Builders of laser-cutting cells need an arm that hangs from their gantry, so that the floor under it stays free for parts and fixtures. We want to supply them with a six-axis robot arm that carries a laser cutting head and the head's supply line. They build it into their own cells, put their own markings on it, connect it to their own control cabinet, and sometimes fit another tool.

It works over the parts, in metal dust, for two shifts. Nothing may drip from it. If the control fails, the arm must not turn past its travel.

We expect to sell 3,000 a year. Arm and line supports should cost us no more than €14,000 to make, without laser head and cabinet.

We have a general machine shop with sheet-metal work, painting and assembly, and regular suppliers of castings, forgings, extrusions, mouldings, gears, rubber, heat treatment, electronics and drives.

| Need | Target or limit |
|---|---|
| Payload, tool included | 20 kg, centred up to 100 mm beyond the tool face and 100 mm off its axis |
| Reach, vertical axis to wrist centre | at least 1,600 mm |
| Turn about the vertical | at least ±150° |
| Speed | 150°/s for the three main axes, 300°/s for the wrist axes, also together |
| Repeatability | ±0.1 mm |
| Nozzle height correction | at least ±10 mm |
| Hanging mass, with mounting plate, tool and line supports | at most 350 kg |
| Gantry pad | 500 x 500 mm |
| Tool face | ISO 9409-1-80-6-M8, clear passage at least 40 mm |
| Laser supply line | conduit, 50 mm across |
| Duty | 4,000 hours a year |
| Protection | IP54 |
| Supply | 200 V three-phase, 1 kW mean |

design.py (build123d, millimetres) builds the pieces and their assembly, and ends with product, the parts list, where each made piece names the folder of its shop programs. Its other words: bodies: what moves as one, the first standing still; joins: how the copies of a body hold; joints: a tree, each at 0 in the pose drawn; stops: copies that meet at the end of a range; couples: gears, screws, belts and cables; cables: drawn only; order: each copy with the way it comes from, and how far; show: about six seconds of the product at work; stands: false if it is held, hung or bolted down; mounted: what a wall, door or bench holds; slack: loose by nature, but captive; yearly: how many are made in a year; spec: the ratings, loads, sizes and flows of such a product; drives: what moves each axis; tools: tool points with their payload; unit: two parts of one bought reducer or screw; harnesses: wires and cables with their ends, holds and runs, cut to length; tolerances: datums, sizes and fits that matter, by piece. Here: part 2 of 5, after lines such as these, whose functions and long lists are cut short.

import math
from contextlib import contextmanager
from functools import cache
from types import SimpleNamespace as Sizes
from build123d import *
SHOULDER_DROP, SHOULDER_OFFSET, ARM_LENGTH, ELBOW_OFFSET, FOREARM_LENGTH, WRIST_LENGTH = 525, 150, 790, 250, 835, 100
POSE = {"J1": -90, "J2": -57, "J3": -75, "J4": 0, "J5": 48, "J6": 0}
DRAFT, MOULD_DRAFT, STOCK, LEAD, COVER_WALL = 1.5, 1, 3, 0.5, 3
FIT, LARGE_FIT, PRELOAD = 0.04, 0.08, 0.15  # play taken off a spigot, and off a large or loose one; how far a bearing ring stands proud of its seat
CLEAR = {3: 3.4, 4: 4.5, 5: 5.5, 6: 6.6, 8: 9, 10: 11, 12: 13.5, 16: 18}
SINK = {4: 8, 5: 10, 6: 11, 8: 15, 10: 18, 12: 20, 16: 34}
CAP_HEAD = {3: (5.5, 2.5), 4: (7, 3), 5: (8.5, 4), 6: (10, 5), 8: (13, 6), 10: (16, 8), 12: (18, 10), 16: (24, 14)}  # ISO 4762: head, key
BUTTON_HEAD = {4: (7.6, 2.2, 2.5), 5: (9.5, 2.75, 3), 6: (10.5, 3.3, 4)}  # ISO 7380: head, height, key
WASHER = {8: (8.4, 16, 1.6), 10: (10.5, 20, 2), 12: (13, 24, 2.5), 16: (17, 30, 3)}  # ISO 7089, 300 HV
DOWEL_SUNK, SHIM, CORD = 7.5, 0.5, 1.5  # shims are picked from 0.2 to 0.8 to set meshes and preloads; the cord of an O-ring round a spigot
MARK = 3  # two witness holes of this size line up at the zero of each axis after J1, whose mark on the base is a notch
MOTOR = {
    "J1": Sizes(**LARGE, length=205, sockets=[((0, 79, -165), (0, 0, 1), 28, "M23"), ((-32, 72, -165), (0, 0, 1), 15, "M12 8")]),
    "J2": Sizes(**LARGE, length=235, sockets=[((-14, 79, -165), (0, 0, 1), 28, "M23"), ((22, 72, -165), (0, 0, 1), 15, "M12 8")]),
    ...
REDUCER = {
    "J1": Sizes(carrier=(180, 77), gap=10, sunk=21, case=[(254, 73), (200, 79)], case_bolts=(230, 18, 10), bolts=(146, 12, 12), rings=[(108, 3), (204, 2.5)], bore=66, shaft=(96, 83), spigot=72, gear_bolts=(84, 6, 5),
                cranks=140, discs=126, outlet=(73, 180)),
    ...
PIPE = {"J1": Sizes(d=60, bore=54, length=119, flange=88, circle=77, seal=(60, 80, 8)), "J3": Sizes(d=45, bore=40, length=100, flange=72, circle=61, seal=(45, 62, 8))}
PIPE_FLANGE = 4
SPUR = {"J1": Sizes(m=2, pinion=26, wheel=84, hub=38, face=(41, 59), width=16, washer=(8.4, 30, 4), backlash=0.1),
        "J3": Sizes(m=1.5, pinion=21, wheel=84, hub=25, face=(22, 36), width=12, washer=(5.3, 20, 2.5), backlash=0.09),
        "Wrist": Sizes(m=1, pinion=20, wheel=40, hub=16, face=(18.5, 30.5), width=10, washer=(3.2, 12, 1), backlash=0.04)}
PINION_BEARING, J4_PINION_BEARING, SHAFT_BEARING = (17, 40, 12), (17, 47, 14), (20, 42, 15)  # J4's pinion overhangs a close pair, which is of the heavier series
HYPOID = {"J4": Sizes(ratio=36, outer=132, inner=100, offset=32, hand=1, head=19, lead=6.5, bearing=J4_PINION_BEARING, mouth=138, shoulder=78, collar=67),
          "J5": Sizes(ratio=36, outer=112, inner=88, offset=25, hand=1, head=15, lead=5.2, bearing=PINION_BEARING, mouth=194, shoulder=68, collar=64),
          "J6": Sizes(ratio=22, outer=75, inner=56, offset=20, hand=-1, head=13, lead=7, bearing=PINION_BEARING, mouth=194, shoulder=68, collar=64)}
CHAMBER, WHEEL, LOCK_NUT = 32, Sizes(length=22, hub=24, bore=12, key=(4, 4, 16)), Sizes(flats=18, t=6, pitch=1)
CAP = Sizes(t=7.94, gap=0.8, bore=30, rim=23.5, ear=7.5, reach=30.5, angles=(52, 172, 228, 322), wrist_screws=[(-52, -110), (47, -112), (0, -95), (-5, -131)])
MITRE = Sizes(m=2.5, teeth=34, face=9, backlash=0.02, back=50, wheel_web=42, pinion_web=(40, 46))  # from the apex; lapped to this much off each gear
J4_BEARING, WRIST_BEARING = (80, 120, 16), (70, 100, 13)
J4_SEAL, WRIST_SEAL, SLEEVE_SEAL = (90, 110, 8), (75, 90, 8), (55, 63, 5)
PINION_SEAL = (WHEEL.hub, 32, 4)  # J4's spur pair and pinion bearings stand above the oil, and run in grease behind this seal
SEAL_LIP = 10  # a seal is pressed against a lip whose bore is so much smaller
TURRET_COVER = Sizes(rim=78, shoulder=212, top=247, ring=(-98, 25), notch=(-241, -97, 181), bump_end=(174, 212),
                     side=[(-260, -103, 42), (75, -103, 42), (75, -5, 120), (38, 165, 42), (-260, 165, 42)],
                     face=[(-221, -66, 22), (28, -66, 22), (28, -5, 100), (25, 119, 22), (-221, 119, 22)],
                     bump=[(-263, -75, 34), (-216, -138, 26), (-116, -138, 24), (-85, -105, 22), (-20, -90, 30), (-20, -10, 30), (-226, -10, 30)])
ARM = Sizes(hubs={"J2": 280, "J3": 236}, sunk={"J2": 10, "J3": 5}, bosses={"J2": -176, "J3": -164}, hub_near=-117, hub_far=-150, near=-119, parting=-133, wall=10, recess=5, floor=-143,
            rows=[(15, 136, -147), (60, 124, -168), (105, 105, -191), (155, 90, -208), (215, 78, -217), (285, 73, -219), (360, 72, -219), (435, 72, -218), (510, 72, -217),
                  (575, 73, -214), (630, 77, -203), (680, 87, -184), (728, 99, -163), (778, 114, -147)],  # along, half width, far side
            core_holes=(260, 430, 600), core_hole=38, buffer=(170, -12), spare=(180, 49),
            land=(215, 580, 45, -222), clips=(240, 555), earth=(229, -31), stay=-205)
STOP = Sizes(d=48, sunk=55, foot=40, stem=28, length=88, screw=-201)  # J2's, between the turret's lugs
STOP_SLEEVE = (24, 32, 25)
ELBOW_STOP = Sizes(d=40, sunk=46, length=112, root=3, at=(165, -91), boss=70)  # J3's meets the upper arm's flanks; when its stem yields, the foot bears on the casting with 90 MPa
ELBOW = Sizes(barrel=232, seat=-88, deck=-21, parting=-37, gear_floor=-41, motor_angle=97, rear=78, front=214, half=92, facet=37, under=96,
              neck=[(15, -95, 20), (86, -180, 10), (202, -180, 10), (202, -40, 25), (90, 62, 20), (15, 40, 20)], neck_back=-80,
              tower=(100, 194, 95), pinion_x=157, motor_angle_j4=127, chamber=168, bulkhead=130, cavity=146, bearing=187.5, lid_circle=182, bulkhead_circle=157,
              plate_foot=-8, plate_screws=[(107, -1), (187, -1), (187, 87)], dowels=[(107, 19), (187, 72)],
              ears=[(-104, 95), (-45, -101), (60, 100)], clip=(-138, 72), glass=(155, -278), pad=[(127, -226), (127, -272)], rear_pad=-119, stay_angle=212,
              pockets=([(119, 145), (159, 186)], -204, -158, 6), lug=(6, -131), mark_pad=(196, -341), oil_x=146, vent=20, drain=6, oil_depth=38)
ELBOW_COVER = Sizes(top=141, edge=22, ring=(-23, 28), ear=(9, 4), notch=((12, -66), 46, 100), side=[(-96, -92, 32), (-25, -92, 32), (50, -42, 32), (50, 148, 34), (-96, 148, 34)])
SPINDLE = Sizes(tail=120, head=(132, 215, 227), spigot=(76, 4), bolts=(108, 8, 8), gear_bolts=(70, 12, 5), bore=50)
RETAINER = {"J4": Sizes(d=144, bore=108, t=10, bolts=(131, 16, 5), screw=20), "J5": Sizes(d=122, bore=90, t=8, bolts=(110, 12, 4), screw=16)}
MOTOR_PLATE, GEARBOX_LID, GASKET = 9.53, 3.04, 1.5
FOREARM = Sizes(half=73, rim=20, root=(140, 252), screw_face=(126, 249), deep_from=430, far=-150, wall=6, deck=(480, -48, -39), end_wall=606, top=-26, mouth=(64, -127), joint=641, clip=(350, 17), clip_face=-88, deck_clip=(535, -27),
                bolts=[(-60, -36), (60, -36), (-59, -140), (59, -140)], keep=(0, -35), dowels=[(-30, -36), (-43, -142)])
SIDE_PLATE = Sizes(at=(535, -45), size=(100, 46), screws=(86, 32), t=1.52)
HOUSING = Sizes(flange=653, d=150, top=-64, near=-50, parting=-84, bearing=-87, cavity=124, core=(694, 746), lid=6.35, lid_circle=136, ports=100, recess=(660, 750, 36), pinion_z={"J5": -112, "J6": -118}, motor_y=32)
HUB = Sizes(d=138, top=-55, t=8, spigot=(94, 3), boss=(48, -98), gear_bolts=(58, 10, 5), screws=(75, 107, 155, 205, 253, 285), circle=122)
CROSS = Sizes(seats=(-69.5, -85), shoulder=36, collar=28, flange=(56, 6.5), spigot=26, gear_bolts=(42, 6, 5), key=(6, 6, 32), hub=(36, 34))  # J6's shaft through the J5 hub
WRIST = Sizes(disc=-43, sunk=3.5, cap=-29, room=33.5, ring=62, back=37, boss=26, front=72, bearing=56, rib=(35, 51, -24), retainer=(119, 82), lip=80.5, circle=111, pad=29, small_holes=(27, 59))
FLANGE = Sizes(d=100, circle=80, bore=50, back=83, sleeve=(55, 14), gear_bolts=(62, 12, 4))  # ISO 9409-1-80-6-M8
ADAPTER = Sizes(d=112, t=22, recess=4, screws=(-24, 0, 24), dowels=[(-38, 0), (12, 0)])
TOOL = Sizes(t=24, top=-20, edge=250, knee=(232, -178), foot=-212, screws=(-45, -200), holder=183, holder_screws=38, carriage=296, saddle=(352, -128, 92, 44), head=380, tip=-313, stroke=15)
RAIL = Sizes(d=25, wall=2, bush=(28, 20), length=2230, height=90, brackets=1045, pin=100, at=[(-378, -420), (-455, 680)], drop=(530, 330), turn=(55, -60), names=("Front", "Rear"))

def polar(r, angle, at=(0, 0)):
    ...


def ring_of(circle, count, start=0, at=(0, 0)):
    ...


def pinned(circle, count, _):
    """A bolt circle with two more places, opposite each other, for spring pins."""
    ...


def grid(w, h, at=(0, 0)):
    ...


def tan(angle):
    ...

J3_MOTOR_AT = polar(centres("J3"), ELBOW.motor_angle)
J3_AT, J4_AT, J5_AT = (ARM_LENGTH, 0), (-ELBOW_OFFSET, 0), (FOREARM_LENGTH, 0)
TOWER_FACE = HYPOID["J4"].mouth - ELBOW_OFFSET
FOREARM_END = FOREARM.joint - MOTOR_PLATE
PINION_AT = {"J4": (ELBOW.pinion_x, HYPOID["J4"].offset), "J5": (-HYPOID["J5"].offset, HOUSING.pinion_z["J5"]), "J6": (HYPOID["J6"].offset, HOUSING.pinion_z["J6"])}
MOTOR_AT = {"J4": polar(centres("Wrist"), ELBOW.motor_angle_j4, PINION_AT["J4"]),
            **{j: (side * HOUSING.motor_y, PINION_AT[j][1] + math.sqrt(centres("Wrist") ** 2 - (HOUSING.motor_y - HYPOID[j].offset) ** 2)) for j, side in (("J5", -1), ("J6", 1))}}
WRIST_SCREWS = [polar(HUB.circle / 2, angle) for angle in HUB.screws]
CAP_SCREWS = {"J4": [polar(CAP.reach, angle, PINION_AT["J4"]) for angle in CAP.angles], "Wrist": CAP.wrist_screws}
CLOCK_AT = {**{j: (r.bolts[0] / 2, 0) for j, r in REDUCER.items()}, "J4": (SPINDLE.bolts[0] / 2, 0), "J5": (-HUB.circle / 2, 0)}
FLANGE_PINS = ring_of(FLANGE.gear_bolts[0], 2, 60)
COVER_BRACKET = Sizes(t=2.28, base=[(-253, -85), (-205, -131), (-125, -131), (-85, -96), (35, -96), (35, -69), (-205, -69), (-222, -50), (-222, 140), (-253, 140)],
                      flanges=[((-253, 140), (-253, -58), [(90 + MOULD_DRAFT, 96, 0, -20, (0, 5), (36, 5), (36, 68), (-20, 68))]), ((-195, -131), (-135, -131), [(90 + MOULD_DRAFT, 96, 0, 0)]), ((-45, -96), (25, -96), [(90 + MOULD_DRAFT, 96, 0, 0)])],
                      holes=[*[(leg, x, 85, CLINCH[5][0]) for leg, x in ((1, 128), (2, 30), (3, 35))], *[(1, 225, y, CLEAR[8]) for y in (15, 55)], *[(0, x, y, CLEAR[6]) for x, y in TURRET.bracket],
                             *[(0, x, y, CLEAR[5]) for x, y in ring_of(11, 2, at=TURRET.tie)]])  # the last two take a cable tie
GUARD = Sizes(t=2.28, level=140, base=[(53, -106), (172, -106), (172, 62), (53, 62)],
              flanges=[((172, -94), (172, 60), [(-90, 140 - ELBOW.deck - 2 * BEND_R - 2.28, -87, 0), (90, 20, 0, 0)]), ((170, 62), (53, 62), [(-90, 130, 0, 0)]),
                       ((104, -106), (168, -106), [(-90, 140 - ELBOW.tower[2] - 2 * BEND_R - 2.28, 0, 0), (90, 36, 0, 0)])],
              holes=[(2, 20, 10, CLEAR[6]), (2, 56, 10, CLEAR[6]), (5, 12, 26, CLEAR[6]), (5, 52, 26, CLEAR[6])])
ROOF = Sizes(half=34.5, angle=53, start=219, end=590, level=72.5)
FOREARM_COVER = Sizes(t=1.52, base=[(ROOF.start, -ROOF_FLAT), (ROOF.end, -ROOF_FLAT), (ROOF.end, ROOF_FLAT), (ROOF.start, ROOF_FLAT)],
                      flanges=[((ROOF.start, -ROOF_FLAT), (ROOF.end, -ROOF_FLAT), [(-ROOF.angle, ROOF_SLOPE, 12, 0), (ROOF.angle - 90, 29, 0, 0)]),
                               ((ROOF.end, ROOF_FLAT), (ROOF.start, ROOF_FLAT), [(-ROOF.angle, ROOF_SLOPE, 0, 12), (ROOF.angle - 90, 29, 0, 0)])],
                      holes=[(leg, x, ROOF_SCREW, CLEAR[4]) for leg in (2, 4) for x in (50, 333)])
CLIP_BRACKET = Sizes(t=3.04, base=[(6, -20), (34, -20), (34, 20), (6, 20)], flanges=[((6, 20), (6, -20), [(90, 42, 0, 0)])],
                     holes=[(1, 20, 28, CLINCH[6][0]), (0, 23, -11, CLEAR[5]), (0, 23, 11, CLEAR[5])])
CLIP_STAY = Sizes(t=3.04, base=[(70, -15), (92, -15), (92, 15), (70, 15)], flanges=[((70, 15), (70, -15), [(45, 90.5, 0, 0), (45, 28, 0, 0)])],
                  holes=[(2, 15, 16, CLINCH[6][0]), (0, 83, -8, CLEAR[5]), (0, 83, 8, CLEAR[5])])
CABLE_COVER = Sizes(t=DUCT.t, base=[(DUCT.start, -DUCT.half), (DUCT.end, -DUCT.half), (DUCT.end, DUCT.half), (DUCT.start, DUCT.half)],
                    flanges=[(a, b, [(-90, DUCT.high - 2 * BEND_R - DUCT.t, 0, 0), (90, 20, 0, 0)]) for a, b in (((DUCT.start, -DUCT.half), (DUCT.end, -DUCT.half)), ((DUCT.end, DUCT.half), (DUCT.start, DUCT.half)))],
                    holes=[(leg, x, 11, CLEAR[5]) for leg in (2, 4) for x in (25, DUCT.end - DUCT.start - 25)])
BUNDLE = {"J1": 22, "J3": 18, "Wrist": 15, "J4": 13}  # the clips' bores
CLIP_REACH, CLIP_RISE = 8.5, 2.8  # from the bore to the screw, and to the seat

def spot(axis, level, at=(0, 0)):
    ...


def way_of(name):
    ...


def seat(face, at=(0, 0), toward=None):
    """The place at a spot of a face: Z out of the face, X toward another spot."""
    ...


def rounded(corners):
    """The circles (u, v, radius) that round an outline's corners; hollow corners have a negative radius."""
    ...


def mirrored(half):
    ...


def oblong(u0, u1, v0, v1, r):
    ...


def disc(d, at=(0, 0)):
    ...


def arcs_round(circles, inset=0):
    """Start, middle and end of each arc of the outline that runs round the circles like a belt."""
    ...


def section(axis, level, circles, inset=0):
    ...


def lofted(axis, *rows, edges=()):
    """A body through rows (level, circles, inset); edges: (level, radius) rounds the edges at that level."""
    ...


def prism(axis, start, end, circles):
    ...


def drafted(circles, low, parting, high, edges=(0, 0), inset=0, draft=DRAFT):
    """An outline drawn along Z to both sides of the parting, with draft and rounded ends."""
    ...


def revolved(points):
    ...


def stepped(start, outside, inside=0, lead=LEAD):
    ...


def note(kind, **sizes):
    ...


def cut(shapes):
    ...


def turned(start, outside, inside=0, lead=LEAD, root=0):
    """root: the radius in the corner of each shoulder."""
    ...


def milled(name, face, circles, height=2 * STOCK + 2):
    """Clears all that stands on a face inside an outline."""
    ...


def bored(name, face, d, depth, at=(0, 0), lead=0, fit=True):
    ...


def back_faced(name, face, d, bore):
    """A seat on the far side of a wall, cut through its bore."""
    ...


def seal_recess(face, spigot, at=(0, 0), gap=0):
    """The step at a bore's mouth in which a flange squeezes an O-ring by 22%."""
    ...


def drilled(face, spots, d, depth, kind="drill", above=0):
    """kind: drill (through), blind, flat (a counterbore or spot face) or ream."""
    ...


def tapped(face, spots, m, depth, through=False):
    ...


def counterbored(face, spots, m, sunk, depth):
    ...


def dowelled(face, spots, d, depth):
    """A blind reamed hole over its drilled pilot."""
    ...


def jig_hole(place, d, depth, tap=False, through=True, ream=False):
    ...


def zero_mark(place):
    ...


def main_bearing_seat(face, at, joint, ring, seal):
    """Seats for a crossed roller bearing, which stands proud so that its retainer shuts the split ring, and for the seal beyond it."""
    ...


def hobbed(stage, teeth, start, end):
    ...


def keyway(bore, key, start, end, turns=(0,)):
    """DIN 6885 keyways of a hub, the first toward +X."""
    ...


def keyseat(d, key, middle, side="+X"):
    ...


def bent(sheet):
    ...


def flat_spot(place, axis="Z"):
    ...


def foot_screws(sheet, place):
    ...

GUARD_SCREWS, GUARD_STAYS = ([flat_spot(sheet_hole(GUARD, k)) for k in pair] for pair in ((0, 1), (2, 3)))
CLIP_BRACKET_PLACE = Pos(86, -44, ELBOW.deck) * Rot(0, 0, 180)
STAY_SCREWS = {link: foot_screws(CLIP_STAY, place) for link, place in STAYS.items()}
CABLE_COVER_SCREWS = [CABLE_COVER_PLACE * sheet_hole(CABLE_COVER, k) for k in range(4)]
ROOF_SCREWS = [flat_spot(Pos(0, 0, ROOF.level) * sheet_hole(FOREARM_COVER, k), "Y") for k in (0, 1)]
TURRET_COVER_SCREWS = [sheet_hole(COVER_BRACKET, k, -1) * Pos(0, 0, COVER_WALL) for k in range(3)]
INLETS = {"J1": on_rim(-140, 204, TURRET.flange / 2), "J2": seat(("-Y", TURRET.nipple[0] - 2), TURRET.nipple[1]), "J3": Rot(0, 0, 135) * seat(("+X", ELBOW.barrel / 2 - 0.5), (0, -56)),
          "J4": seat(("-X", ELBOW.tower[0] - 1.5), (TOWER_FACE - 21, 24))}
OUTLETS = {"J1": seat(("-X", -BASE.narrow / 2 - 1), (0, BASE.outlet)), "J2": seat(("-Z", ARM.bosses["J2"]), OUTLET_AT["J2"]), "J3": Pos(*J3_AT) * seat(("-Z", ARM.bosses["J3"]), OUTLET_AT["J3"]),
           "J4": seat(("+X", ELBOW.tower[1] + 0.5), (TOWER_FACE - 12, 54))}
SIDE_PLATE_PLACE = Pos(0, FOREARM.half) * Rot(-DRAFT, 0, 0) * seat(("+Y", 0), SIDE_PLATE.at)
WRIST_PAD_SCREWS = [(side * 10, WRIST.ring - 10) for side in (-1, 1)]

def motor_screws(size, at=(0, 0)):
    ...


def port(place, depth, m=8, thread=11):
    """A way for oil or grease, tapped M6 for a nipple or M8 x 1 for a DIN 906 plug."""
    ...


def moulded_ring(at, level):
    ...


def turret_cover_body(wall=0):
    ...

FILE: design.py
def turret_cover_notch():
    x0, x1, top = TURRET_COVER.notch
    return prism("Y", 140, 175, rounded([(x0 - 9, 30, 6), (x1 + 9, 30, 6), (x1, top, 5), (x0, top, 5)]))


@cache
def make_turret_cover():
    with BuildPart() as cover:
        add(turret_cover_body())
        cut(turret_cover_body(COVER_WALL))
        cut(turret_cover_notch())  # round the J1 motor's pad
        for place in TURRET_COVER_SCREWS:
            jig_hole(place, CLEAR[5], COVER_WALL + 1)
    return cover.part


@cache
def make_cover_bracket():
    return bent(COVER_BRACKET)


# ---------------------------------------------------------------- upper arm
def arm_beam(rows, wall=0):
    a = ARM
    with BuildPart() as beam:
        sections = []
        for x, half, far in rows:
            side = [(half - (a.parting - far) * tan(4), far, 0.38 * (a.parting - far) + 3), (half, a.parting, 25), (half - (a.near - a.parting) * tan(3), a.near, 12)]
            sections.append(section("X", x, mirrored(side), wall))
        loft(sections)
    return beam.part


ARM_ENDS = {"J2": (0, 0), "J3": J3_AT}


def stay_pad(r):
    return [(*at, r) for at in STAY_SCREWS["upper arm"]]


def arm_skin():
    a = ARM
    with BuildPart() as skin:
        add(arm_beam(a.rows))
        for joint, at in ARM_ENDS.items():
            add(drafted(disc(a.hubs[joint], at), a.hub_far, a.parting, a.hub_near, (9, 7), draft=3))
            add(lofted("Z", (a.hub_far + 1, disc(a.hubs[joint] - 24, at)), (a.bosses[joint], disc(REDUCER[joint].carrier[0] + 10, at))))
        add(drafted(oblong(*a.land[:2], -a.land[2] - 2, a.land[2] + 2, 20), a.land[3] - STOCK, -200, -200, draft=4))
        add(drafted(stay_pad(12), a.stay - STOCK, a.stay - STOCK, a.bosses["J3"], draft=-6))
        add(drafted(disc(34, a.spare), a.near - 1, a.near - 1, a.hub_near + 2, draft=10))
    return skin.part


def arm_rooms():
    a = ARM
    with BuildPart() as room:
        add(arm_beam(a.rows[2:-3], a.wall))
        cut(drafted(disc(STOP.d + 26, a.buffer), a.land[3], a.parting, a.near))  # the stop's boss ties both walls together
        cut(drafted([(*a.buffer, 30), (*a.spare, 24)], a.floor, a.near, a.near, draft=10))  # pad under the spare stop
        for x in a.core_holes:
            add(prism("Z", a.floor, a.hub_near, disc(a.core_hole, (x, 0))))
    return [room.part, prism("Z", a.near - STOP.sunk + STOCK, a.hub_near, disc(STOP.d - 2 * STOCK, a.buffer))]


@cache
def make_upper_arm():
    a = ARM
    land, carrier = ("-Z", a.land[3]), ("+Z", a.hub_near - a.recess)
    with BuildPart() as arm:
        add(arm_skin())
        cut(arm_rooms())
        milled("harness land", land, oblong(a.land[0] - 10, a.land[1] + 10, -55, 55, 26), STOCK + 1)
        tapped(land, [(x, BUNDLE["J3"] / 2 + CLIP_REACH) for x in a.clips], 6, 18, through=True)
        tapped(land, [a.earth], 4, 17, through=True)
        tapped(land, [flat_spot(place) for place in CABLE_COVER_SCREWS], 5, 17, through=True)
        milled("stay pad", ("-Z", a.stay), stay_pad(16), STOCK + 1)
        tapped(("-Z", a.stay), STAY_SCREWS["upper arm"], 5, 11)
        for joint, at in ARM_ENDS.items():
            circle, count, m = REDUCER[joint].bolts
            drilled(("-Z", a.bosses[joint]), ring_of(circle, count, 15, at), WASHER[m][1] + 2, a.sunk[joint], "flat", 6)
            bored(f"{joint} carrier seat", ("+Z", a.hub_near), REDUCER[joint].carrier[0], a.recess, at, lead=LEAD)
            drilled(carrier, ring_of(circle, count, 15, at), CLEAR[m], carrier[1] - a.bosses[joint] - a.sunk[joint])
            jig_hole(Pos(*at) * seat(carrier, CLOCK_AT[joint]), 8, 8, through=False, ream=True)
            port(OUTLETS[joint], carrier[1] - a.bosses[joint] + 3)
        zero_mark(seat(("+Y", a.hubs["J2"] / 2), (0, a.parting + 4)))
        zero_mark(seat(("-Y", -a.hubs["J3"] / 2), (ARM_LENGTH, a.parting + 4)))
        bored("cable way", carrier, 78, carrier[1] - a.bosses["J3"] + 1, J3_AT, fit=False)
        bored("stop seat", ("+Z", a.near), STOP.d, STOP.sunk, a.buffer, lead=LEAD)
        counterbored(("-Z", STOP.screw - 11), [a.buffer], 10, 11, a.near - STOP.sunk - STOP.screw + 11)
        drilled(("+Z", a.hub_near + 2), [a.spare], 36, 2, "flat", 1)
        tapped(("+Z", a.hub_near), [a.spare], 16, 27, through=True)
    return arm.part


@cache
def make_stop_post():
    with BuildPart() as post:
        turned(0, [(STOP.d - LARGE_FIT, STOP.foot), (STOP.stem, STOP.length)])
        tapped(("-Z", 0), [(0, 0)], 10, 20)
    return post.part


@cache
def make_cable_cover():
    return bent(CABLE_COVER)


# ---------------------------------------------------------------- elbow
def gearbox_outline():
    e, y = ELBOW, -ELBOW_OFFSET
    return rounded([(y - e.under, e.parting, 16), (y - e.under + 0.3, e.parting - 8, 16), (y - e.facet, -e.half, 16), (y + e.facet, -e.half, 16), (y + e.under, -e.facet, 16),
                    (y + e.half, e.facet, 16), (y + e.facet, e.half, 16), (y - e.facet, e.half, 16), (y - e.under + 2, e.facet, 16)])


def on_far_facet(x, inset):
    """A place on the far lower facet of J4's box, so far from that facet's lower edge."""
    arcs = arcs_round(gearbox_outline())
    edge = spot("X", x, arcs[1][2])
    slope = (spot("X", x, arcs[2][0]) - edge).normalized()
    return Location(Plane(edge + slope * inset, z_dir=slope.cross(way_of("+X"))))


# J4's gear room drains at its lowest line as the arm hangs, with the vent open. It is filled through the drain with the elbow turned over:
# 0.4 litre brings the oil to the sight glass there, and to the pinion in the working pose
OIL_PORTS = [on_far_facet(ELBOW.oil_x, ELBOW.drain), seat(("-Z", -ELBOW.half), (ELBOW.oil_x, ELBOW.vent - ELBOW_OFFSET))]


def elbow_skin():
    e = ELBOW
    with BuildPart() as skin:
        add(lofted("X", (e.rear - 8, gearbox_outline()), (e.front - 36, gearbox_outline()), (e.front + 8, gearbox_outline(), 14)))
        add(drafted(oblong(e.rear - 6, e.front + 6, -400, -100, 6), -100, e.parting, 100), mode=Mode.INTERSECT)
        add(drafted(disc(e.barrel), e.seat - STOCK, e.parting, e.deck + STOCK))
        add(drafted(rounded(ELBOW_COVER.side), e.parting - 6, e.parting, e.deck + STOCK, (3, 0), -3))
        add([drafted(disc(24, at), e.parting - 4, e.parting, e.deck + STOCK) for at in e.ears])
        add(drafted(rounded(e.neck), e.neck_back, e.parting, e.deck + STOCK, (6, 0)))
        add(drafted(oblong(e.tower[0] - 3, e.tower[1] + 3, -212, TOWER_FACE + 6, 8), e.parting, e.parting, e.tower[2], (0, 3)))
        add(drafted([(*at, 10) for at in e.pad], e.half - 2, e.half - 2, e.half + 4, draft=5))
        cut(drafted(rounded([(88, -152, 10), (188, -152, 10), (188, -48, 14), (128, 5, 8), (108, -62, 60), (58, -112, 8)]), e.neck_back, e.neck_back, e.parting - 2, (0, 4), draft=3))
        add(drafted(disc(ELBOW_STOP.boss, ELBOW_STOP.at), e.neck_back - STOCK, e.parting, e.parting))
        add(drafted(disc(37, e.glass), e.half - 12, e.half - 12, e.half + 4, draft=5))
        add(drafted(oblong(e.rear_pad, -80, -60, 70, 6), -60, e.parting, e.deck + STOCK, (3, 0)))  # pad for the user's equipment
        add(drafted([(*e.lug, 15), (e.lug[0] + 36, e.lug[1] + 22, 10), (e.lug[0] - 14, e.lug[1] + 30, 10)], e.parting - 4, e.parting, e.deck + STOCK))  # lug for the user's hoses
        add(drafted(oblong(e.mark_pad[0], e.front + 4, e.mark_pad[1], e.mark_pad[1] + 16, 3), e.parting, e.parting, 10))  # pad of J4's zero mark
        spans, *ends, depth = e.pockets
        cut([drafted(oblong(*span, *ends, 6), e.tower[2] - depth, e.tower[2], e.tower[2], (3, 0), draft=10) for span in spans])  # two pockets, and a rib between them
    return skin.part


def elbow_rooms():
    e = ELBOW
    with BuildPart() as barrel:
        add(stepped(e.seat - STOCK, [(REDUCER["J3"].case[1][0] - 2 * STOCK, -67), (130, e.gear_floor - STOCK), (42, e.deck + STOCK)], lead=0))
    with BuildPart() as gearbox:
        with Locations(seat(("+X", 0), J4_AT)):
            add(stepped(e.rear - 8, [(e.chamber - 2 * STOCK, e.bulkhead - STOCK), (e.cavity - 2 * STOCK, e.bearing - STOCK), (J4_SEAL[1] - SEAL_LIP - 2 * STOCK, e.front + 8)], lead=0))
        for low, high in ((-30, 3), (63, 82)):  # oil pockets take the mass out of the pinion's tower
            add(prism("Y", -232, TOWER_FACE - CHAMBER - 9, oblong(144, e.bearing - STOCK - 3, low, high, 6)))
    return [barrel.part, gearbox.part]


def cap_outline(name):
    ears = [(*at, CAP.ear) for at in CAP_SCREWS[name]]
    j5, j6 = ((*PINION_AT[joint], CAP.rim) for joint in ("J5", "J6"))
    return ears if name == "J4" else [ears[0], j5, j6, ears[1], j6, ears[2], j5]


def pinion_bores(face, cap, joints, chamber):
    """The spur chamber, and in its floor the seats of the hypoid pinions' bearings and the screws of their cap."""
    depth = CHAMBER + CAP.gap
    floor = (face[0], face[1] + (depth if face[0][0] == "-" else -depth))
    milled("spur chamber", floor, [(u, v, r + 1) for u, v, r in chamber], depth)
    for joint in joints:
        h, at = HYPOID[joint], PINION_AT[joint]
        drilled(floor, [at], PINION_SEAL[0] + 2 if joint == "J4" else PINION_BEARING[1] - 5, h.mouth - depth - 44, "flat")
        bored(f"{joint} pinion bearings", floor, h.bearing[1], h.mouth - depth - h.shoulder + SHIM * (len(joints) > 1), at, lead=1)
    tapped(floor, CAP_SCREWS[cap], 6, 14)


@cache
def make_elbow_housing():
    e, r, seal = ELBOW, REDUCER["J3"], PIPE["J3"].seal
    deck, rear, tower = ("+Z", e.deck), ("-X", e.rear), ("+Y", TOWER_FACE)
    with BuildPart() as elbow:
        add(elbow_skin())
        cut(elbow_rooms())
        milled("reducer face", ("-Z", e.seat), disc(e.barrel + 4), STOCK + 1)
        bored("reducer seat", ("-Z", e.seat), r.case[1][0], 24, lead=1)
        bored("centre gear room", ("-Z", e.seat + 24), 136, e.gear_floor - e.seat - 24, fit=False)
        bored("pipe seal seat", ("-Z", e.gear_floor), seal[1], seal[2] + 0.5, lead=LEAD)
        tapped(("-Z", e.seat), ring_of(*r.case_bolts[:2], 22), 8, 18)
        milled("stop boss", ("-Z", e.neck_back), disc(ELBOW_STOP.boss + 4, ELBOW_STOP.at), STOCK + 1)
        bored("stop seat", ("-Z", e.neck_back), ELBOW_STOP.d, ELBOW_STOP.sunk, ELBOW_STOP.at, lead=LEAD)
        milled("deck", deck, oblong(-135, 225, TOWER_FACE + 7, 170, 26), STOCK + 1)
        milled("deck edge", deck, oblong(-135, e.tower[0] - 14, -150, -75, 26), STOCK + 1)
        tapped(deck, [e.lug], 8, e.deck - e.parting + 4, through=True)
        bored("cable way", deck, 49, 13, fit=False)
        bored("J3 motor pilot", deck, MOTOR["J3"].pilot[0], 4, J3_MOTOR_AT, lead=LEAD)
        bored("J3 pinion room", ("+Z", e.deck - 4), 40, 40, J3_MOTOR_AT, fit=False)
        tapped(deck, motor_screws("J3", J3_MOTOR_AT) + GUARD_SCREWS, 6, 13.5)
        tapped(deck, e.ears + STAY_SCREWS["elbow"] + foot_screws(CLIP_BRACKET, CLIP_BRACKET_PLACE), 5, 11)
        drilled(deck, [ELBOW_STOP.at], CLEAR[8], e.deck - e.neck_back - ELBOW_STOP.sunk)
        tapped(("+Z", e.tower[2]), GUARD_STAYS, 6, 12)
        drilled(("+Z", e.half + 4), [e.glass], 26, 1, "flat", 1)
        tapped(("+Z", e.half + 3), [e.glass], 16, 34, through=True)
        tapped(("+Z", e.half + 4), e.pad, 6, 9.5)
        milled("lid face", rear, oblong(-ELBOW_OFFSET - 125, 99 - ELBOW_OFFSET, -125, 125, 26), 20)
        bored("rear chamber", rear, e.chamber, e.bulkhead - e.rear, J4_AT, fit=False)
        milled("harness notch", ("-X", e.rear + 36), [(*polar(reach, 45, J4_AT), 27) for reach in (60, 90)], 44)
        bored("gear room", ("-X", e.bulkhead), e.cavity, e.bearing + PRELOAD - e.bulkhead, J4_AT)
        seal_recess(("-X", e.bulkhead), e.cavity, J4_AT)
        main_bearing_seat(("-X", e.bearing + PRELOAD), J4_AT, "J4", J4_BEARING, J4_SEAL)
        tapped(rear, ring_of(e.lid_circle, 8, 22.5, J4_AT), 5, 11)
        tapped(("-X", e.bulkhead), ring_of(e.bulkhead_circle, 6, 0, J4_AT), 4, 8)
        drilled(("-X", e.tower[0] - 3), [(e.clip[0] - 7, e.clip[1] + 7)], 44, 4, "flat", 1)
        tapped(("-X", e.tower[0] + 1), [e.clip], 6, 13)
        milled("front face", ("+X", e.front), disc(200, J4_AT))
        bored("seal lip", ("+X", e.front), J4_SEAL[1] - SEAL_LIP, STOCK, J4_AT, fit=False)
        milled("motor plate face", tower, oblong(88, 206, e.plate_foot - 3, 108, 10), 7)
        first, *others = cap_outline("J4")
        pinion_bores(tower, "J4", ["J4"], [first, (*MOTOR_AT["J4"], 13), *others])
        bored("pinion seal seat", ("+Y", HYPOID["J4"].shoulder - ELBOW_OFFSET), PINION_SEAL[1], PINION_SEAL[2] + 0.5, PINION_AT["J4"], lead=LEAD)
        tapped(tower, e.plate_screws, 6, 13)
        dowelled(tower, e.dowels, 5, 8)
        port(INLETS["J3"], 52, 6)
        port(INLETS["J4"], 32, 6)
        port(OUTLETS["J4"], 22, thread=14)
        for place in OIL_PORTS:
            port(place, e.oil_depth)
        jig_hole(seat(("-X", e.rear_pad), (5, e.parting)), 8, 14, tap=True, through=False)
        zero_mark(seat(("-X", 1 - e.barrel / 2), (0, e.seat + 8)))
        zero_mark(seat(("+X", e.front), (-ELBOW_OFFSET - 80, 0)))
    return elbow.part


@cache
def make_elbow_stop():
    s = ELBOW_STOP
    with BuildPart() as post:
        turned(0, [(s.d - LARGE_FIT, s.sunk), (STOP_SLEEVE[0], s.length)], root=s.root)
        tapped(("-Z", 0), [(0, 0)], 8, 20)
    return post.part


def elbow_cover_body(wall=0):
    c = ELBOW_COVER
    with BuildPart() as body:
        add(drafted(rounded(c.side), ELBOW.deck, ELBOW.deck, c.top - wall, (0, c.edge - wall), wall, MOULD_DRAFT))
        if not wall:
            add(moulded_ring(c.ring, c.top))
            for (x, y), inward in zip(ELBOW.ears, (0, 90, 180)):
                tip = [(*polar(3 * math.sqrt(2), inward + turn, (x, y)), c.ear[0] - 3) for turn in (135, 225)]
                add(drafted([*tip, (*polar(14, inward, (x, y)), c.ear[0] + 4)], ELBOW.deck, ELBOW.deck, ELBOW.deck + c.ear[1], draft=3))
    return body.part


def elbow_cover_openings():
    at, width, high = ELBOW_COVER.notch
    return [drafted(disc(width + 10, at), ELBOW.deck, ELBOW.deck, high, (0, 10), draft=3),
            *[drafted(disc(CLEAR[5] + 0.3, ear), ELBOW.deck, ELBOW.deck, ELBOW.deck + ELBOW_COVER.ear[1], draft=MOULD_DRAFT) for ear in ELBOW.ears]]


@cache
def make_elbow_cover():
    with BuildPart() as cover:
        add(elbow_cover_body())
        cut(elbow_cover_body(COVER_WALL))
        cut(elbow_cover_openings())
    return cover.part


@cache
def make_motor_guard():
    return bent(GUARD)


@cache
def make_clip_bracket():
    return bent(CLIP_BRACKET)


@cache
def make_clip_stay():
    return bent(CLIP_STAY)


def lid(outline, t, holes):
    with BuildPart() as plate:
        add(prism("Z", 0, t, outline))
        for d, spots in holes:
            cut([prism("Z", 0, t, disc(d, at)) for at in spots])
        note("blank", face=plate.faces().sort_by(Axis.Z)[0], t=t)
    return plate.part


@cache
def make_gearbox_lid():
    return lid([(u + ELBOW_OFFSET, v, r) for u, v, r in gearbox_outline()], GEARBOX_LID, [(CLEAR[5], ring_of(ELBOW.lid_circle, 8, 22.5)), (64, [(0, 0)])])


def bearing_cap(name, joints):
    with BuildPart() as cap:
        add(lid(cap_outline(name), CAP.t, [(CAP.bore, [PINION_AT[joint] for joint in joints])]))
        for at in CAP_SCREWS[name]:
            jig_hole(Pos(*at, CAP.t), CLEAR[6], CAP.t + 1)
    return cap.part


@cache
def make_j4_bearing_cap():
    return bearing_cap("J4", ["J4"])


@cache
def make_wrist_bearing_cap():
    return bearing_cap("Wrist", ["J5", "J6"])


def gear_seat(face, gear_bolts):
    tapped(face, pinned(*gear_bolts).screws, gear_bolts[2], 11)
    drilled(face, pinned(*gear_bolts).pins, 5, 13, "blind")


@cache
def make_j4_spindle():
    s, e = SPINDLE, ELBOW
    with BuildPart() as spindle:
        turned(s.tail, [(PIPE["J1"].d, e.bearing + PRELOAD), (J4_BEARING[0], e.bearing + J4_BEARING[2]), (J4_SEAL[0], s.head[1]), (s.head[0], s.head[2]), (s.spigot[0] - FIT, s.head[2] + s.spigot[1])], s.bore)
        tapped(("+Z", s.head[2]), ring_of(*s.bolts[:2], 22.5), 8, s.head[2] - s.head[1], through=True)
        dowelled(("+Z", s.head[2]), [CLOCK_AT["J4"]], 5, 8)
        gear_seat(("-Z", e.bearing + PRELOAD), s.gear_bolts)
    return spindle.part


@cache
def make_j4_bulkhead():
    seal = PIPE["J1"].seal
    with BuildPart() as bulkhead:
        turned(-6, [(ELBOW.chamber - 2, 0), (ELBOW.cavity - LARGE_FIT, 5)], [(seal[0] + 4, 4.5 - seal[2]), (seal[1], 5)])
        drilled(("+Z", 0), ring_of(ELBOW.bulkhead_circle, 6), CLEAR[4], 6)
    return bulkhead.part


def retainer(joint):
    r = RETAINER[joint]
    circle, count, m = r.bolts
    with BuildPart() as ring:
        turned(0, [(r.d, r.t)], r.bore, 0.3)
        counterbored(("+Z", r.t), ring_of(circle, count), m, m, r.t)
    return ring.part


@cache
def make_j4_retainer():
    return retainer("J4")


@cache
def make_j5_retainer():
    return retainer("J5")


def motor_plate(outline, motors, m, screws, dowels):
    face = ("-Z", 0)
    with BuildPart() as plate:
        add(lid(outline, MOTOR_PLATE, [(26, motors)]))
        for at in motors:
            bored("motor pilot", face, MOTOR["Wrist"].pilot[0], 3.5, at, lead=LEAD)
        tapped(face, [hole for at in motors for hole in motor_screws("Wrist", at)], 5, MOTOR_PLATE, through=True)
        drilled(face, screws, CLEAR[m], MOTOR_PLATE)
        drilled(face, dowels, 5, MOTOR_PLATE, "ream")
    return plate.part


@cache
def make_j4_motor_plate():
    return motor_plate(oblong(*ELBOW.tower[:2], ELBOW.plate_foot, ELBOW.tower[2] - 1, 7), [MOTOR_AT["J4"]], 6, ELBOW.plate_screws, ELBOW.dowels)


# ---------------------------------------------------------------- forearm and wrist
def beam_section(far, chamfer, top=FOREARM.rim):
    w = FOREARM.half
    low, high = w + (far + chamfer) * tan(DRAFT), w - top * tan(DRAFT)
    half = [(w - 3 - chamfer, far, 14), (low, far + chamfer, 14), (w, 0, 20), (high, top, 7)]
    return mirrored(half)


def joint_outline(parting):
    """The flange between forearm and wrist housing, widest at the parting."""
    f = FOREARM
    half = [(71.5 - abs(z - parting) * tan(DRAFT), z, r) for z, r in ((f.far, 11), *([(parting, 20)] if parting < f.top else []), (f.top, 8))]
    return mirrored(half)


def forearm_beam(wall, start, end):
    f, top = FOREARM, FOREARM.rim + 20
    return lofted("X", (start, beam_section(-73, 38, top), wall), (f.root[1] + 10, beam_section(-73, 38, top), wall), (f.deep_from, beam_section(f.far, 19, top), wall), (end, beam_section(f.far, 19, top), wall))


def forearm_skin():
    f, start, end = FOREARM, SPINDLE.head[2] - 5, FOREARM_END + 6
    with BuildPart() as skin:
        add(forearm_beam(0, start, f.end_wall - 20))
        add(lofted("X", (f.end_wall - 20, beam_section(f.far, 19, f.rim + 20)), (f.end_wall, nose_section()), (end, nose_section())))
        with BuildSketch(Plane.XZ):  # the rim, and its sweep down to the wrist
            with BuildLine():
                edge = Polyline((end, f.top), (end + 5, f.top), (end + 5, 60), (start - 5, 60), (start - 5, f.rim), (ROOF.end + 12, f.rim))
                RadiusArc(edge @ 1, edge @ 0, -55)
            make_face()
        extrude(amount=80, both=True, mode=Mode.SUBTRACT)
        add(prism("X", start, f.root[1], disc(f.root[0])))
        add(drafted(oblong(start, end, -100, 100, 6), -150, 0, 80), mode=Mode.INTERSECT)
    return skin.part


def nose_section():
    f = FOREARM
    half = [(63.5, f.far, 9), (f.half + (f.far + 6) * tan(DRAFT), f.far + 6, 9), (f.half, 0, 20), (f.half - (f.rim + 20) * tan(DRAFT), f.rim + 20, 7)]
    return mirrored(half)

def forearm_room():
    f = FOREARM
    with BuildPart() as room:
        add(forearm_beam(f.wall, f.root[1], f.end_wall))
        cut(prism("Y", -80, 80, oblong(f.deck[0], f.joint, *f.deck[1:], 3)))  # the deck closes the box round the motors
        cut(drafted(disc(48, f.deck_clip), f.deck[2] - 1, f.deck[2] - 1, f.deck[2] + STOCK, draft=5))
        cut(drafted(disc(36, f.clip), f.far, f.far, f.clip_face + STOCK, draft=5))
        add(prism("X", f.end_wall - 1, FOREARM_END + 7, oblong(-f.mouth[0], f.mouth[0], f.mouth[1], f.deck[1] - 0.5, 5)))
        add(prism("X", f.end_wall - 8, FOREARM_END + 7, oblong(f.wall + 1.5 - f.half, f.half - f.wall - 1.5, -5, 30, 3)))
        add(prism("X", f.end_wall - 1, FOREARM_END + 7, rounded([(-26, f.top + 1, 24), (26, f.top + 1, 24), (50, 40, 3), (-50, 40, 3)])))  # passage along J4
    return room.part


@cache
def make_forearm():
    f, s = FOREARM, SPINDLE
    root = ("-X", s.head[2])
    with BuildPart() as forearm:
        add(forearm_skin())
        cut(forearm_room())
        milled("root face", root, disc(180))
        bored("spigot seat", root, s.spigot[0], f.root[1] - s.head[2] + 1, lead=LEAD)
        back_faced("screw face", ("-X", f.screw_face[1]), f.screw_face[0], s.spigot[0])
        drilled(root, ring_of(*s.bolts[:2], 22.5), CLEAR[8], f.root[1] - s.head[2])
        dowelled(root, [CLOCK_AT["J4"]], 5, 8)
        milled("wrist face", ("+X", FOREARM_END), oblong(-90, 90, -160, 10, 26))
        tapped(("+X", FOREARM_END), f.bolts, 8, 19)
        dowelled(("+X", FOREARM_END), f.dowels, 5, 8)
        drilled(("+Z", f.clip_face + STOCK), [f.clip], 32, STOCK, "flat", 1)
        tapped(("+Z", f.clip_face), [f.clip], 6, 13)
        drilled(("+Z", f.deck[2] + STOCK), [f.deck_clip], 44, STOCK - 1, "flat", 1)
        tapped(("+Z", f.deck[2] + 1), [f.deck_clip], 6, f.deck[2] + 1 - f.deck[1], through=True)
        for side in ("+Y", "-Y"):
            for at in ROOF_SCREWS:
                jig_hole(seat((side, f.half if side == "+Y" else -f.half), at), 4, f.wall + 1, tap=True)
        for at in grid(*SIDE_PLATE.screws):
            jig_hole(SIDE_PLATE_PLACE * Pos(*at), 4, f.wall + 1, tap=True)
        zero_mark(seat(("-Y", -f.half), (s.head[2] + 6, 0)))
    return forearm.part


@cache
def make_forearm_cover():
    return bent(FOREARM_COVER)


@cache
def make_side_plate():
    return lid(rounded([(*at, 4) for at in grid(*SIDE_PLATE.size)]), SIDE_PLATE.t, [(CLEAR[4], grid(*SIDE_PLATE.screws))])


@cache
def make_wrist_motor_plate():
    f = FOREARM
    with BuildPart() as plate:
        add(motor_plate(oblong(-70, 70, f.far, f.top, 10), [MOTOR_AT["J5"], MOTOR_AT["J6"]], 8, f.bolts, f.dowels))
        tapped(("-Z", 0), [f.keep], 6, MOTOR_PLATE, through=True)
    return plate.part


def housing_section(near):
    f = FOREARM
    half = [(36, f.far, 10), (69.5, f.far + 34, 10), (70.5, HOUSING.parting, 12), (70.3, HOUSING.parting + 6.5, 8), (52, near, 10)]
    return mirrored(half)


def wrist_housing_skin():
    f, h = FOREARM, HOUSING
    slope_end = FOREARM_LENGTH - h.d / 2
    with BuildPart() as skin:
        add(prism("X", f.joint - 6, h.flange + 6, joint_outline(h.parting)))
        add(drafted(oblong(f.joint - 5, h.flange + 3, -90, 90, 4), -150, h.parting, -20), mode=Mode.INTERSECT)
        add(lofted("X", (h.flange - 2, housing_section(h.near)), (slope_end, housing_section(h.top - 1)), (FOREARM_LENGTH, housing_section(h.top - 1))))
        add(drafted(disc(h.d + 2, J5_AT), f.far - 1 - STOCK, h.parting, h.top + STOCK))
        with Locations(Pos(h.flange - 2, 0, h.near) * Rot(0, math.degrees(math.atan2(h.near - h.top + 1, slope_end - h.flange + 2)), 0)):
            cut(recess_shape())
    return skin.part


@cache
def recess_shape():
    x0, x1, half = HOUSING.recess
    return drafted(oblong(x0 - HOUSING.flange + 2, x1 - HOUSING.flange + 2, -half - 2, half + 2, 7), -4, 2, 2, draft=30)


def wrist_housing_rooms():
    f, h = FOREARM, HOUSING
    with BuildPart() as gears:
        with Locations(J5_AT):
            add(stepped(f.far - 1 - STOCK, [(h.cavity - 2 * STOCK, h.bearing - STOCK), (WRIST_SEAL[1] - SEAL_LIP - 2 * STOCK, h.top + STOCK)], lead=0))
    with BuildPart() as shafts:
        add(lofted("X", (h.core[0], housing_section(h.near - 10), 7), (h.core[1], housing_section(h.top - 4), 7)))
        add(prism("X", f.joint - 6, h.core[0] + 1, oblong(-20, 20, -87, -69, 8)))
        for joint in h.pinion_z:  # cones lead the front bearings into their seats
            add(lofted("X", (h.core[1], disc(PINION_BEARING[1] + 4, PINION_AT[joint])), (h.core[1] + 8, disc(PINION_BEARING[1] - 5, PINION_AT[joint]))))
    return [gears.part, shafts.part]


@cache
def make_wrist_housing():
    f, h = FOREARM, HOUSING
    joint, back = ("-X", f.joint), ("-Z", f.far - 1)
    with BuildPart() as housing:
        add(wrist_housing_skin())
        cut(wrist_housing_rooms())
        milled("lid face", back, disc(h.d + 8, J5_AT), STOCK + 1)
        bored("gear room", back, h.cavity, h.bearing + PRELOAD - back[1], J5_AT, fit=False)
        main_bearing_seat(("-Z", h.bearing + PRELOAD), J5_AT, "J5", WRIST_BEARING, WRIST_SEAL)
        tapped(back, ring_of(h.lid_circle, 8, 22.5, J5_AT), 4, 10)
        milled("hub face", ("+Z", h.top), disc(h.d + 3, J5_AT), STOCK + 1)
        bored("seal lip", ("+Z", h.top), WRIST_SEAL[1] - SEAL_LIP, STOCK, J5_AT, fit=False)
        milled("joint face", joint, oblong(-90, 90, -160, -8, 26))
        pinion_bores(joint, "Wrist", ["J5", "J6"], [*cap_outline("Wrist")[:4], (*MOTOR_AT["J6"], 13), (*MOTOR_AT["J5"], 13)])
        drilled(joint, f.bolts, CLEAR[8], 16)
        drilled(joint, [f.keep], CLEAR[6], 16)
        dowelled(joint, f.dowels, 5, 8)
        milled("bolt seats", ("+Z", f.bolts[0][1] - 8.5), oblong(h.flange, h.flange + 22, -90, 90, 10), 20)
        for y, z in f.bolts[2:]:
            milled("bolt seat", ("-Z", z + 8.5), oblong(h.flange, h.flange + 12, *sorted(math.copysign(edge, y) for edge in (45.5, 90)), 5), 20)
        zero_mark(seat(("+Y", h.d / 2 + 0.5), (FOREARM_LENGTH, h.top - 4)))
    return housing.part


@cache
def make_wrist_lid():
    with BuildPart() as plate:
        add(lid(disc(HOUSING.d - 2), HOUSING.lid, []))
        for at in ring_of(HOUSING.lid_circle, 8, 22.5):
            jig_hole(Pos(*at, HOUSING.lid), CLEAR[4], HOUSING.lid + 1)
        for at in ring_of(HOUSING.ports, 2, 90):
            port(Pos(*at, HOUSING.lid), 15)
    return plate.part


GASKET_D, GASKET_HOLES = HOUSING.d - 2, [(CLEAR[4], ring_of(HOUSING.lid_circle, 8, 22.5)), (HOUSING.cavity, [(0, 0)])]


@cache
def make_wrist_gasket():
    return lid(disc(GASKET_D), GASKET, GASKET_HOLES)


@cache
def make_j5_hub():
    h, c, cup = HUB, CROSS, SHAFT_BEARING[1]
    top, under = h.top + h.spigot[1], ("-Z", h.top - h.t)
    with BuildPart() as hub:
        turned(h.boss[1], [(h.boss[0], HOUSING.bearing + PRELOAD), (WRIST_BEARING[0], HOUSING.bearing + WRIST_BEARING[2]), (WRIST_SEAL[0], h.top - h.t), (h.d, h.top), (h.spigot[0] - FIT, top)],
               [(cup, c.seats[1]), (c.shoulder, c.seats[0]), (cup, top - 2), (c.flange[0] + 4, top)])
        tapped(under, WRIST_SCREWS, 6, h.t, through=True)
        drilled(under, [CLOCK_AT["J5"]], 5, h.t, "ream")
        gear_seat(("-Z", HOUSING.bearing + PRELOAD), h.gear_bolts)
        zero_mark(seat(("+Y", h.d / 2), (0, h.top - h.t / 2)))
    return hub.part


RING6_BACK = CROSS.seats[1] - SHAFT_BEARING[2] - SHIM
CROSS_END, CROSS_KEY = RING6_BACK - CROSS.hub[1] + 0.5, RING6_BACK - CROSS.key[2] / 2 - 0.5


@cache
def make_j6_cross_shaft():  # a flange for the mitre pinion, two keys for the ring gear
    c, (top, flange), holes = CROSS, MITRE.pinion_web, pinned(*CROSS.gear_bolts)
    with BuildPart() as shaft:
        turned(CROSS_END, [(SHAFT_BEARING[0], c.seats[0] + SHAFT_BEARING[2] + SHIM), (c.collar, -flange - c.flange[1]), (c.flange[0], -flange), (c.spigot - FIT, -top)])
        for side in ("+X", "-X"):
            keyseat(SHAFT_BEARING[0], c.key, CROSS_KEY, side)
        tapped(("-Z", CROSS_END), [(0, 0)], 8, 17)
        tapped(("+Z", -flange), holes.screws, c.gear_bolts[2], c.flange[1], through=True)
        drilled(("+Z", -flange), holes.pins, 5, c.flange[1])
    return shaft.part


def wrist_body_skin():
    w, low = WRIST, HUB.top - STOCK
    arch = lambda r: [(-r + 0.5, low - 5, 3), (r - 0.5, low - 5, 3), (0, 0, r)]
    with BuildPart() as skin:
        add(prism("X", w.back - 4, w.front + 6, arch(w.ring)))
        add(drafted(oblong(w.back - 3, w.front + 5.5, -90, 90, 6), low, low, 70), mode=Mode.INTERSECT)
        add(lofted("X", (w.boss - 3, arch(44)), (w.back + 1, arch(54))))
        add(drafted(oblong(w.boss - 2.8, 120, -90, 90, 6), low, low, 70), mode=Mode.INTERSECT)
        add(drafted(disc(HUB.d + 2), low, low, w.disc, (0, 2)))
        add(drafted(disc(108), w.disc - 1, w.disc - 1, w.cap, (0, 5), draft=8))  # dome over the mitre pinion
        add(drafted(oblong(w.pad - 1, w.back + 5, -18, 18, 3), 35, 35, w.ring - 4))  # pad for a hose clamp
        rib = rounded([(w.rib[2] - 20, w.disc - 4, 2), (w.back + 8, w.disc - 4, 2), (w.back + 8, 28, 2)])
        for side in (-1, 1):
            with BuildPart(mode=Mode.ADD):
                add(prism("Y", side * (w.rib[0] - 3), side * (w.rib[1] + 3), rib))
                add(drafted(oblong(-80, 80, *sorted((side * (w.rib[0] - 1), side * (w.rib[1] + 1))), 4), w.disc - 5, w.disc - 5, 30), mode=Mode.INTERSECT)
        split(bisect_by=Plane.XY.offset(low))
    return skin.part


def wrist_body_room():
    with BuildPart() as room:
        with Locations(seat(("+X", 0))):
            add(stepped(WRIST.room + 4 + STOCK, [(84, WRIST.front + 7)], lead=0))
        add(prism("Z", HUB.top - STOCK, -WRIST.room - STOCK, disc(HUB.spigot[0] - 2 * STOCK)))
    return room.part


@cache
def make_wrist_body():
    w = WRIST
    front = ("+X", w.front)
    with BuildPart() as body:
        add(wrist_body_skin())
        cut(wrist_body_room())
        milled("hub face", ("-Z", HUB.top), oblong(-85, 95, -85, 85, 26), STOCK + 1)
        bored("hub seat", ("-Z", HUB.top), HUB.spigot[0], -w.room - HUB.top)
        seal_recess(("-Z", HUB.top), HUB.spigot[0])
        dowelled(("-Z", HUB.top), [CLOCK_AT["J5"]], 5, 7)
        milled("retainer face", front, oblong(-80, 80, -75, 80, 26))
        bored("bearing seat", front, WRIST_BEARING[1], w.front - w.bearing, lead=CORD)
        seal_recess(front, WRIST_BEARING[1], gap=PRELOAD)
        bored("gear room", ("+X", w.bearing), 90, w.bearing - w.room - 4, fit=False)
        bored("gear room floor", ("+X", w.room + 4), 83, 4, fit=False)
        bored("rear seal seat", ("+X", w.room), SLEEVE_SEAL[1], SLEEVE_SEAL[2], lead=LEAD)
        bored("passage", ("+X", w.room - SLEEVE_SEAL[2]), SLEEVE_SEAL[0] + 2, 6, fit=False)
        tapped(front, ring_of(w.circle, 6), 4, 10)
        counterbored(("+Z", w.disc), WRIST_SCREWS, 6, w.sunk, w.disc - HUB.top)
        drilled(("+Z", w.disc), [(w.small_holes[0], side * w.small_holes[1]) for side in (-1, 1)], MARK + 1, MARK, "blind")
        drilled(("-X", w.pad - 1), WRIST_PAD_SCREWS, SINK[4] + 1, 1, "flat", 1)
        tapped(("-X", w.pad), WRIST_PAD_SCREWS, 4, 9)
    return body.part


@cache
def make_j6_retainer():
    w = WRIST
    with BuildPart() as ring:
        turned(w.bearing + WRIST_BEARING[2], [(WRIST_BEARING[1] - FIT, w.front + PRELOAD), w.retainer], [(WRIST_SEAL[1], w.lip), (WRIST_SEAL[1] - SEAL_LIP, w.retainer[1])])
        drilled(("+Z", w.retainer[1]), ring_of(w.circle, 6), CLEAR[4], w.retainer[1] - w.front)
        zero_mark(seat(("+Y", w.retainer[0] / 2), (0, w.retainer[1] - 4)))
    return ring.part


@cache
def make_tool_flange():
    f, face = FLANGE, ("+Z", WRIST_LENGTH)
    with BuildPart() as flange:
        turned(f.sleeve[1], [(f.sleeve[0], WRIST.bearing + PRELOAD), (WRIST_BEARING[0], WRIST.bearing + WRIST_BEARING[2]), (WRIST_SEAL[0], f.back), (f.d, WRIST_LENGTH)], f.bore)
        tapped(face, ring_of(f.circle, 6, 30), 8, 11.5)
        dowelled(face, [(f.circle / 2, 0)], 8, 8)
        counterbored(face, ring_of(*f.gear_bolts[:2], 15), 4, 11, WRIST_LENGTH - WRIST.bearing)
        drilled(("-Z", WRIST.bearing + PRELOAD), FLANGE_PINS, 4, 8, "blind")
        zero_mark(seat(("+Y", f.d / 2), (0, f.back + 4)))
    return flange.part


# ---------------------------------------------------------------- gears, pipes and sleeves
def pinion(size):
    s, motor = SPUR[size], MOTOR[size]
    start, bore, shaft_end = motor.collar[1], *motor.shaft
    inside = [(bore, shaft_end + 1), (s.washer[1] + 3, s.face[1])] if s.face[1] > shaft_end + 1 else [(bore, s.face[1])]
    with BuildPart() as gear:
        turned(start, [(s.hub, s.face[0]), (s.m * (s.pinion + 2), s.face[1])], inside, 0.3)
        keyway(bore, motor.key, start, inside[0][1])
        hobbed(s, s.pinion, *s.face)
    return gear.part


@cache
def make_j1_pinion():
    return pinion("J1")


@cache
def make_j3_pinion():
    return pinion("J3")


@cache
def make_wrist_pinion():
    return pinion("Wrist")


def centre_gear(joint):
    s, r = SPUR[joint], REDUCER[joint]
    circle, count, m = r.gear_bolts
    with BuildPart() as gear:
        turned(0, [(s.m * (s.wheel + 2), s.width)], [(r.spigot, s.width - m - 1), (s.m * (s.wheel - 14), s.width)])
        drilled(("+Z", s.width - m - 1), ring_of(circle, count), CLEAR[m], s.width - m - 1)
        hobbed(s, s.wheel, 0, s.width)
    return gear.part


@cache
def make_j1_centre_gear():
    return centre_gear("J1")


@cache
def make_j3_centre_gear():
    return centre_gear("J3")


@cache
def make_wrist_wheel():
    s, w = SPUR["Wrist"], WHEEL
    with BuildPart() as gear:
        turned(0, [(w.hub, w.length - s.width), (s.m * (s.wheel + 2), w.length)], w.bore, 0.3)
        keyway(w.bore, w.key, 0, w.length)
        hobbed(s, s.wheel, w.length - s.width, w.length)
    return gear.part


BEARING_GAP = HYPOID["J5"].mouth - CHAMBER - HYPOID["J5"].shoulder - 2 * PINION_BEARING[2]


def spacer(bore, wall, length):
    with BuildPart() as sleeve:
        turned(0, [(bore + 2 * wall, length)], bore, 0.3)
    return sleeve.part


@cache
def make_long_spacer():
    return spacer(PINION_BEARING[0] + 0.2, 2.4, BEARING_GAP - SHIM)


@cache
def make_outer_spacer():
    return spacer(PINION_BEARING[1] - 7, 3, BEARING_GAP)


@cache
def make_cross_shaft_spacer():
    return spacer(SHAFT_BEARING[0] + 0.2, 2.4, CROSS.seats[0] - CROSS.seats[1] - SHIM)


def cable_pipe(joint):
    p = PIPE[joint]
    with BuildPart() as pipe:
        turned(-PIPE_FLANGE, [(p.flange, 0), (REDUCER[joint].bore - FIT, 5), (p.d, p.length)], p.bore, 0.8)
        drilled(("-Z", -PIPE_FLANGE), ring_of(p.circle, 4), CLEAR[4], PIPE_FLANGE)
    return pipe.part


@cache
def make_j1_cable_pipe():
    return cable_pipe("J1")


@cache
def make_j3_cable_pipe():
    return cable_pipe("J3")


# ---------------------------------------------------------------- tool and rails
TOOL_TILT = POSE["J2"] - POSE["J3"] - POSE["J5"]  # from level to the J6 axis


@cache
def make_tool_adapter():
    a = ADAPTER
    with BuildPart() as adapter:
        turned(-a.recess, [(a.d, a.t)], [(FLANGE.d + FIT, 0), (0, a.t)])
        counterbored(("+Z", a.t), ring_of(FLANGE.circle, 6, 30), 8, 11, a.t)
        counterbored(("-Z", 0), [(x, 0) for x in a.screws], 8, 9.5, a.t)
        dowelled(("-Z", 0), [(FLANGE.circle / 2, 0)], 8, 9)
        dowelled(("+Z", a.t), a.dowels, 5, 8)
    return adapter.part


# A lead earths the head across the slide's ball guide, for its height sensor
BRACKET_EARTH, SADDLE_EARTH = seat(("-Z", -TOOL.t / 2), (TOOL.edge - 13, -100), (TOOL.edge - 13, 0)), seat(("-Y", -TOOL.saddle[3] / 2), (39, 20))


@cache
def make_tool_bracket():
    t, reach = TOOL, WRIST_LENGTH + ADAPTER.t
    root = Rot(0, 0, TOOL_TILT) * seat(("-X", reach))
    low, high = (flat_spot(root * Pos(side * 46, 0)) for side in (-1, 1))
    with BuildPart() as bracket:
        outline = rounded([(*low, 2), (*t.knee, 10), (t.knee[0], t.foot, 2), (t.edge, t.foot, 2), (t.edge, t.top, 2), (high[0] + (t.top - high[1]) * tan(-TOOL_TILT), t.top, 2)])
        note("profile", circles=outline, low=-t.t / 2, high=t.t / 2)
        add(prism("Z", -t.t / 2, t.t / 2, outline))
        for side, level in (("+Z", 4), ("-Z", -4)):
            milled("lightening pocket", (side, level), rounded([(116, -106, 10), (224, -158, 10), (224, -44, 10), (152, -44, 10)]), t.t / 2 - 4)
        for x in ADAPTER.screws:
            jig_hole(root * Pos(x, 0), 8, 16, tap=True, through=False)
        for at in ADAPTER.dowels:
            jig_hole(root * Pos(*at), 5, 8, through=False, ream=True)
        for y in t.screws:
            jig_hole(seat(("+X", t.edge), (y, 0)), 6, 13, tap=True, through=False)
        for side in (-1, 1):
            jig_hole(seat(("+Y", t.top), (t.holder + side * t.holder_screws, 0)), 6, 13, tap=True, through=False)
        jig_hole(BRACKET_EARTH, 4, 11, tap=True, through=False)
    return bracket.part


@cache
def make_head_saddle():
    end, _, high, wide = TOOL.saddle
    length = end - TOOL.carriage
    with BuildPart() as saddle:
        outline = oblong(-high / 2, high / 2, -wide / 2, wide / 2, 4)
        note("profile", circles=outline, low=0, high=length)
        add(prism("Z", 0, length, outline))
        milled("pocket", ("+Z", 10), oblong(-32, 32, -17, 17, 10), length - 10)
        tapped(("+Z", length), grid(78, 32), 5, 12)
        drilled(("-Z", 0), grid(40, 20), CLEAR[5], 10)
        jig_hole(SADDLE_EARTH, 4, 11, tap=True, through=False)
    return saddle.part


@cache
def make_rail():
    with BuildPart() as rail:
        with BuildSketch(Plane.YZ):
            Circle(RAIL.d / 2)
            Circle(RAIL.d / 2 - RAIL.wall, mode=Mode.SUBTRACT)
        extrude(amount=RAIL.length / 2, both=True)
    return rail.part


# ---------------------------------------------------------------- bought parts
def hex_socket(key, top, depth):
    with BuildSketch(Plane.XY.offset(top)) as socket:
        RegularPolygon(key / 2, 6, major_radius=False)
    extrude(socket.sketch, -depth, mode=Mode.SUBTRACT)


def shank(m, length):
    return [(0, -length), (0.4 * m, -length), (m / 2, 0.1 * m - length)]


def make_cap_screw(m, length):
    head, key = CAP_HEAD[m]
    with BuildPart() as screw:
        add(revolved(shank(m, length) + [(m / 2, 0), (head / 2, 0), (head / 2, 0.9 * m), (head / 2 - 0.1 * m, m), (0, m)]))
        hex_socket(key, m, 0.55 * m)
    return screw.part


def make_button_screw(m, length):
    head, high, key = BUTTON_HEAD[m]
    with BuildPart() as screw:
        with BuildSketch(Plane.XZ):
            with BuildLine():
                side = Polyline((0.65 * key, high), (0, high), *shank(m, length), (m / 2, 0), (head / 2, 0), (head / 2, 0.15 * high))
                RadiusArc(side @ 0, side @ 1, 0.6 * head)
            make_face()
        revolve(axis=Axis.Z)
        hex_socket(key, high, 0.6 * high)
    return screw.part


def make_lock_nut():
    n = LOCK_NUT
    with BuildPart() as nut:
        with BuildSketch():
            RegularPolygon(n.flats / 2, 6, major_radius=False)
        extrude(amount=n.t)
        add(stepped(0, [(n.flats + 3, n.t)], lead=1.4), mode=Mode.INTERSECT)
        cut(prism("Z", 0, n.t, disc(WHEEL.bore)))
    return nut.part
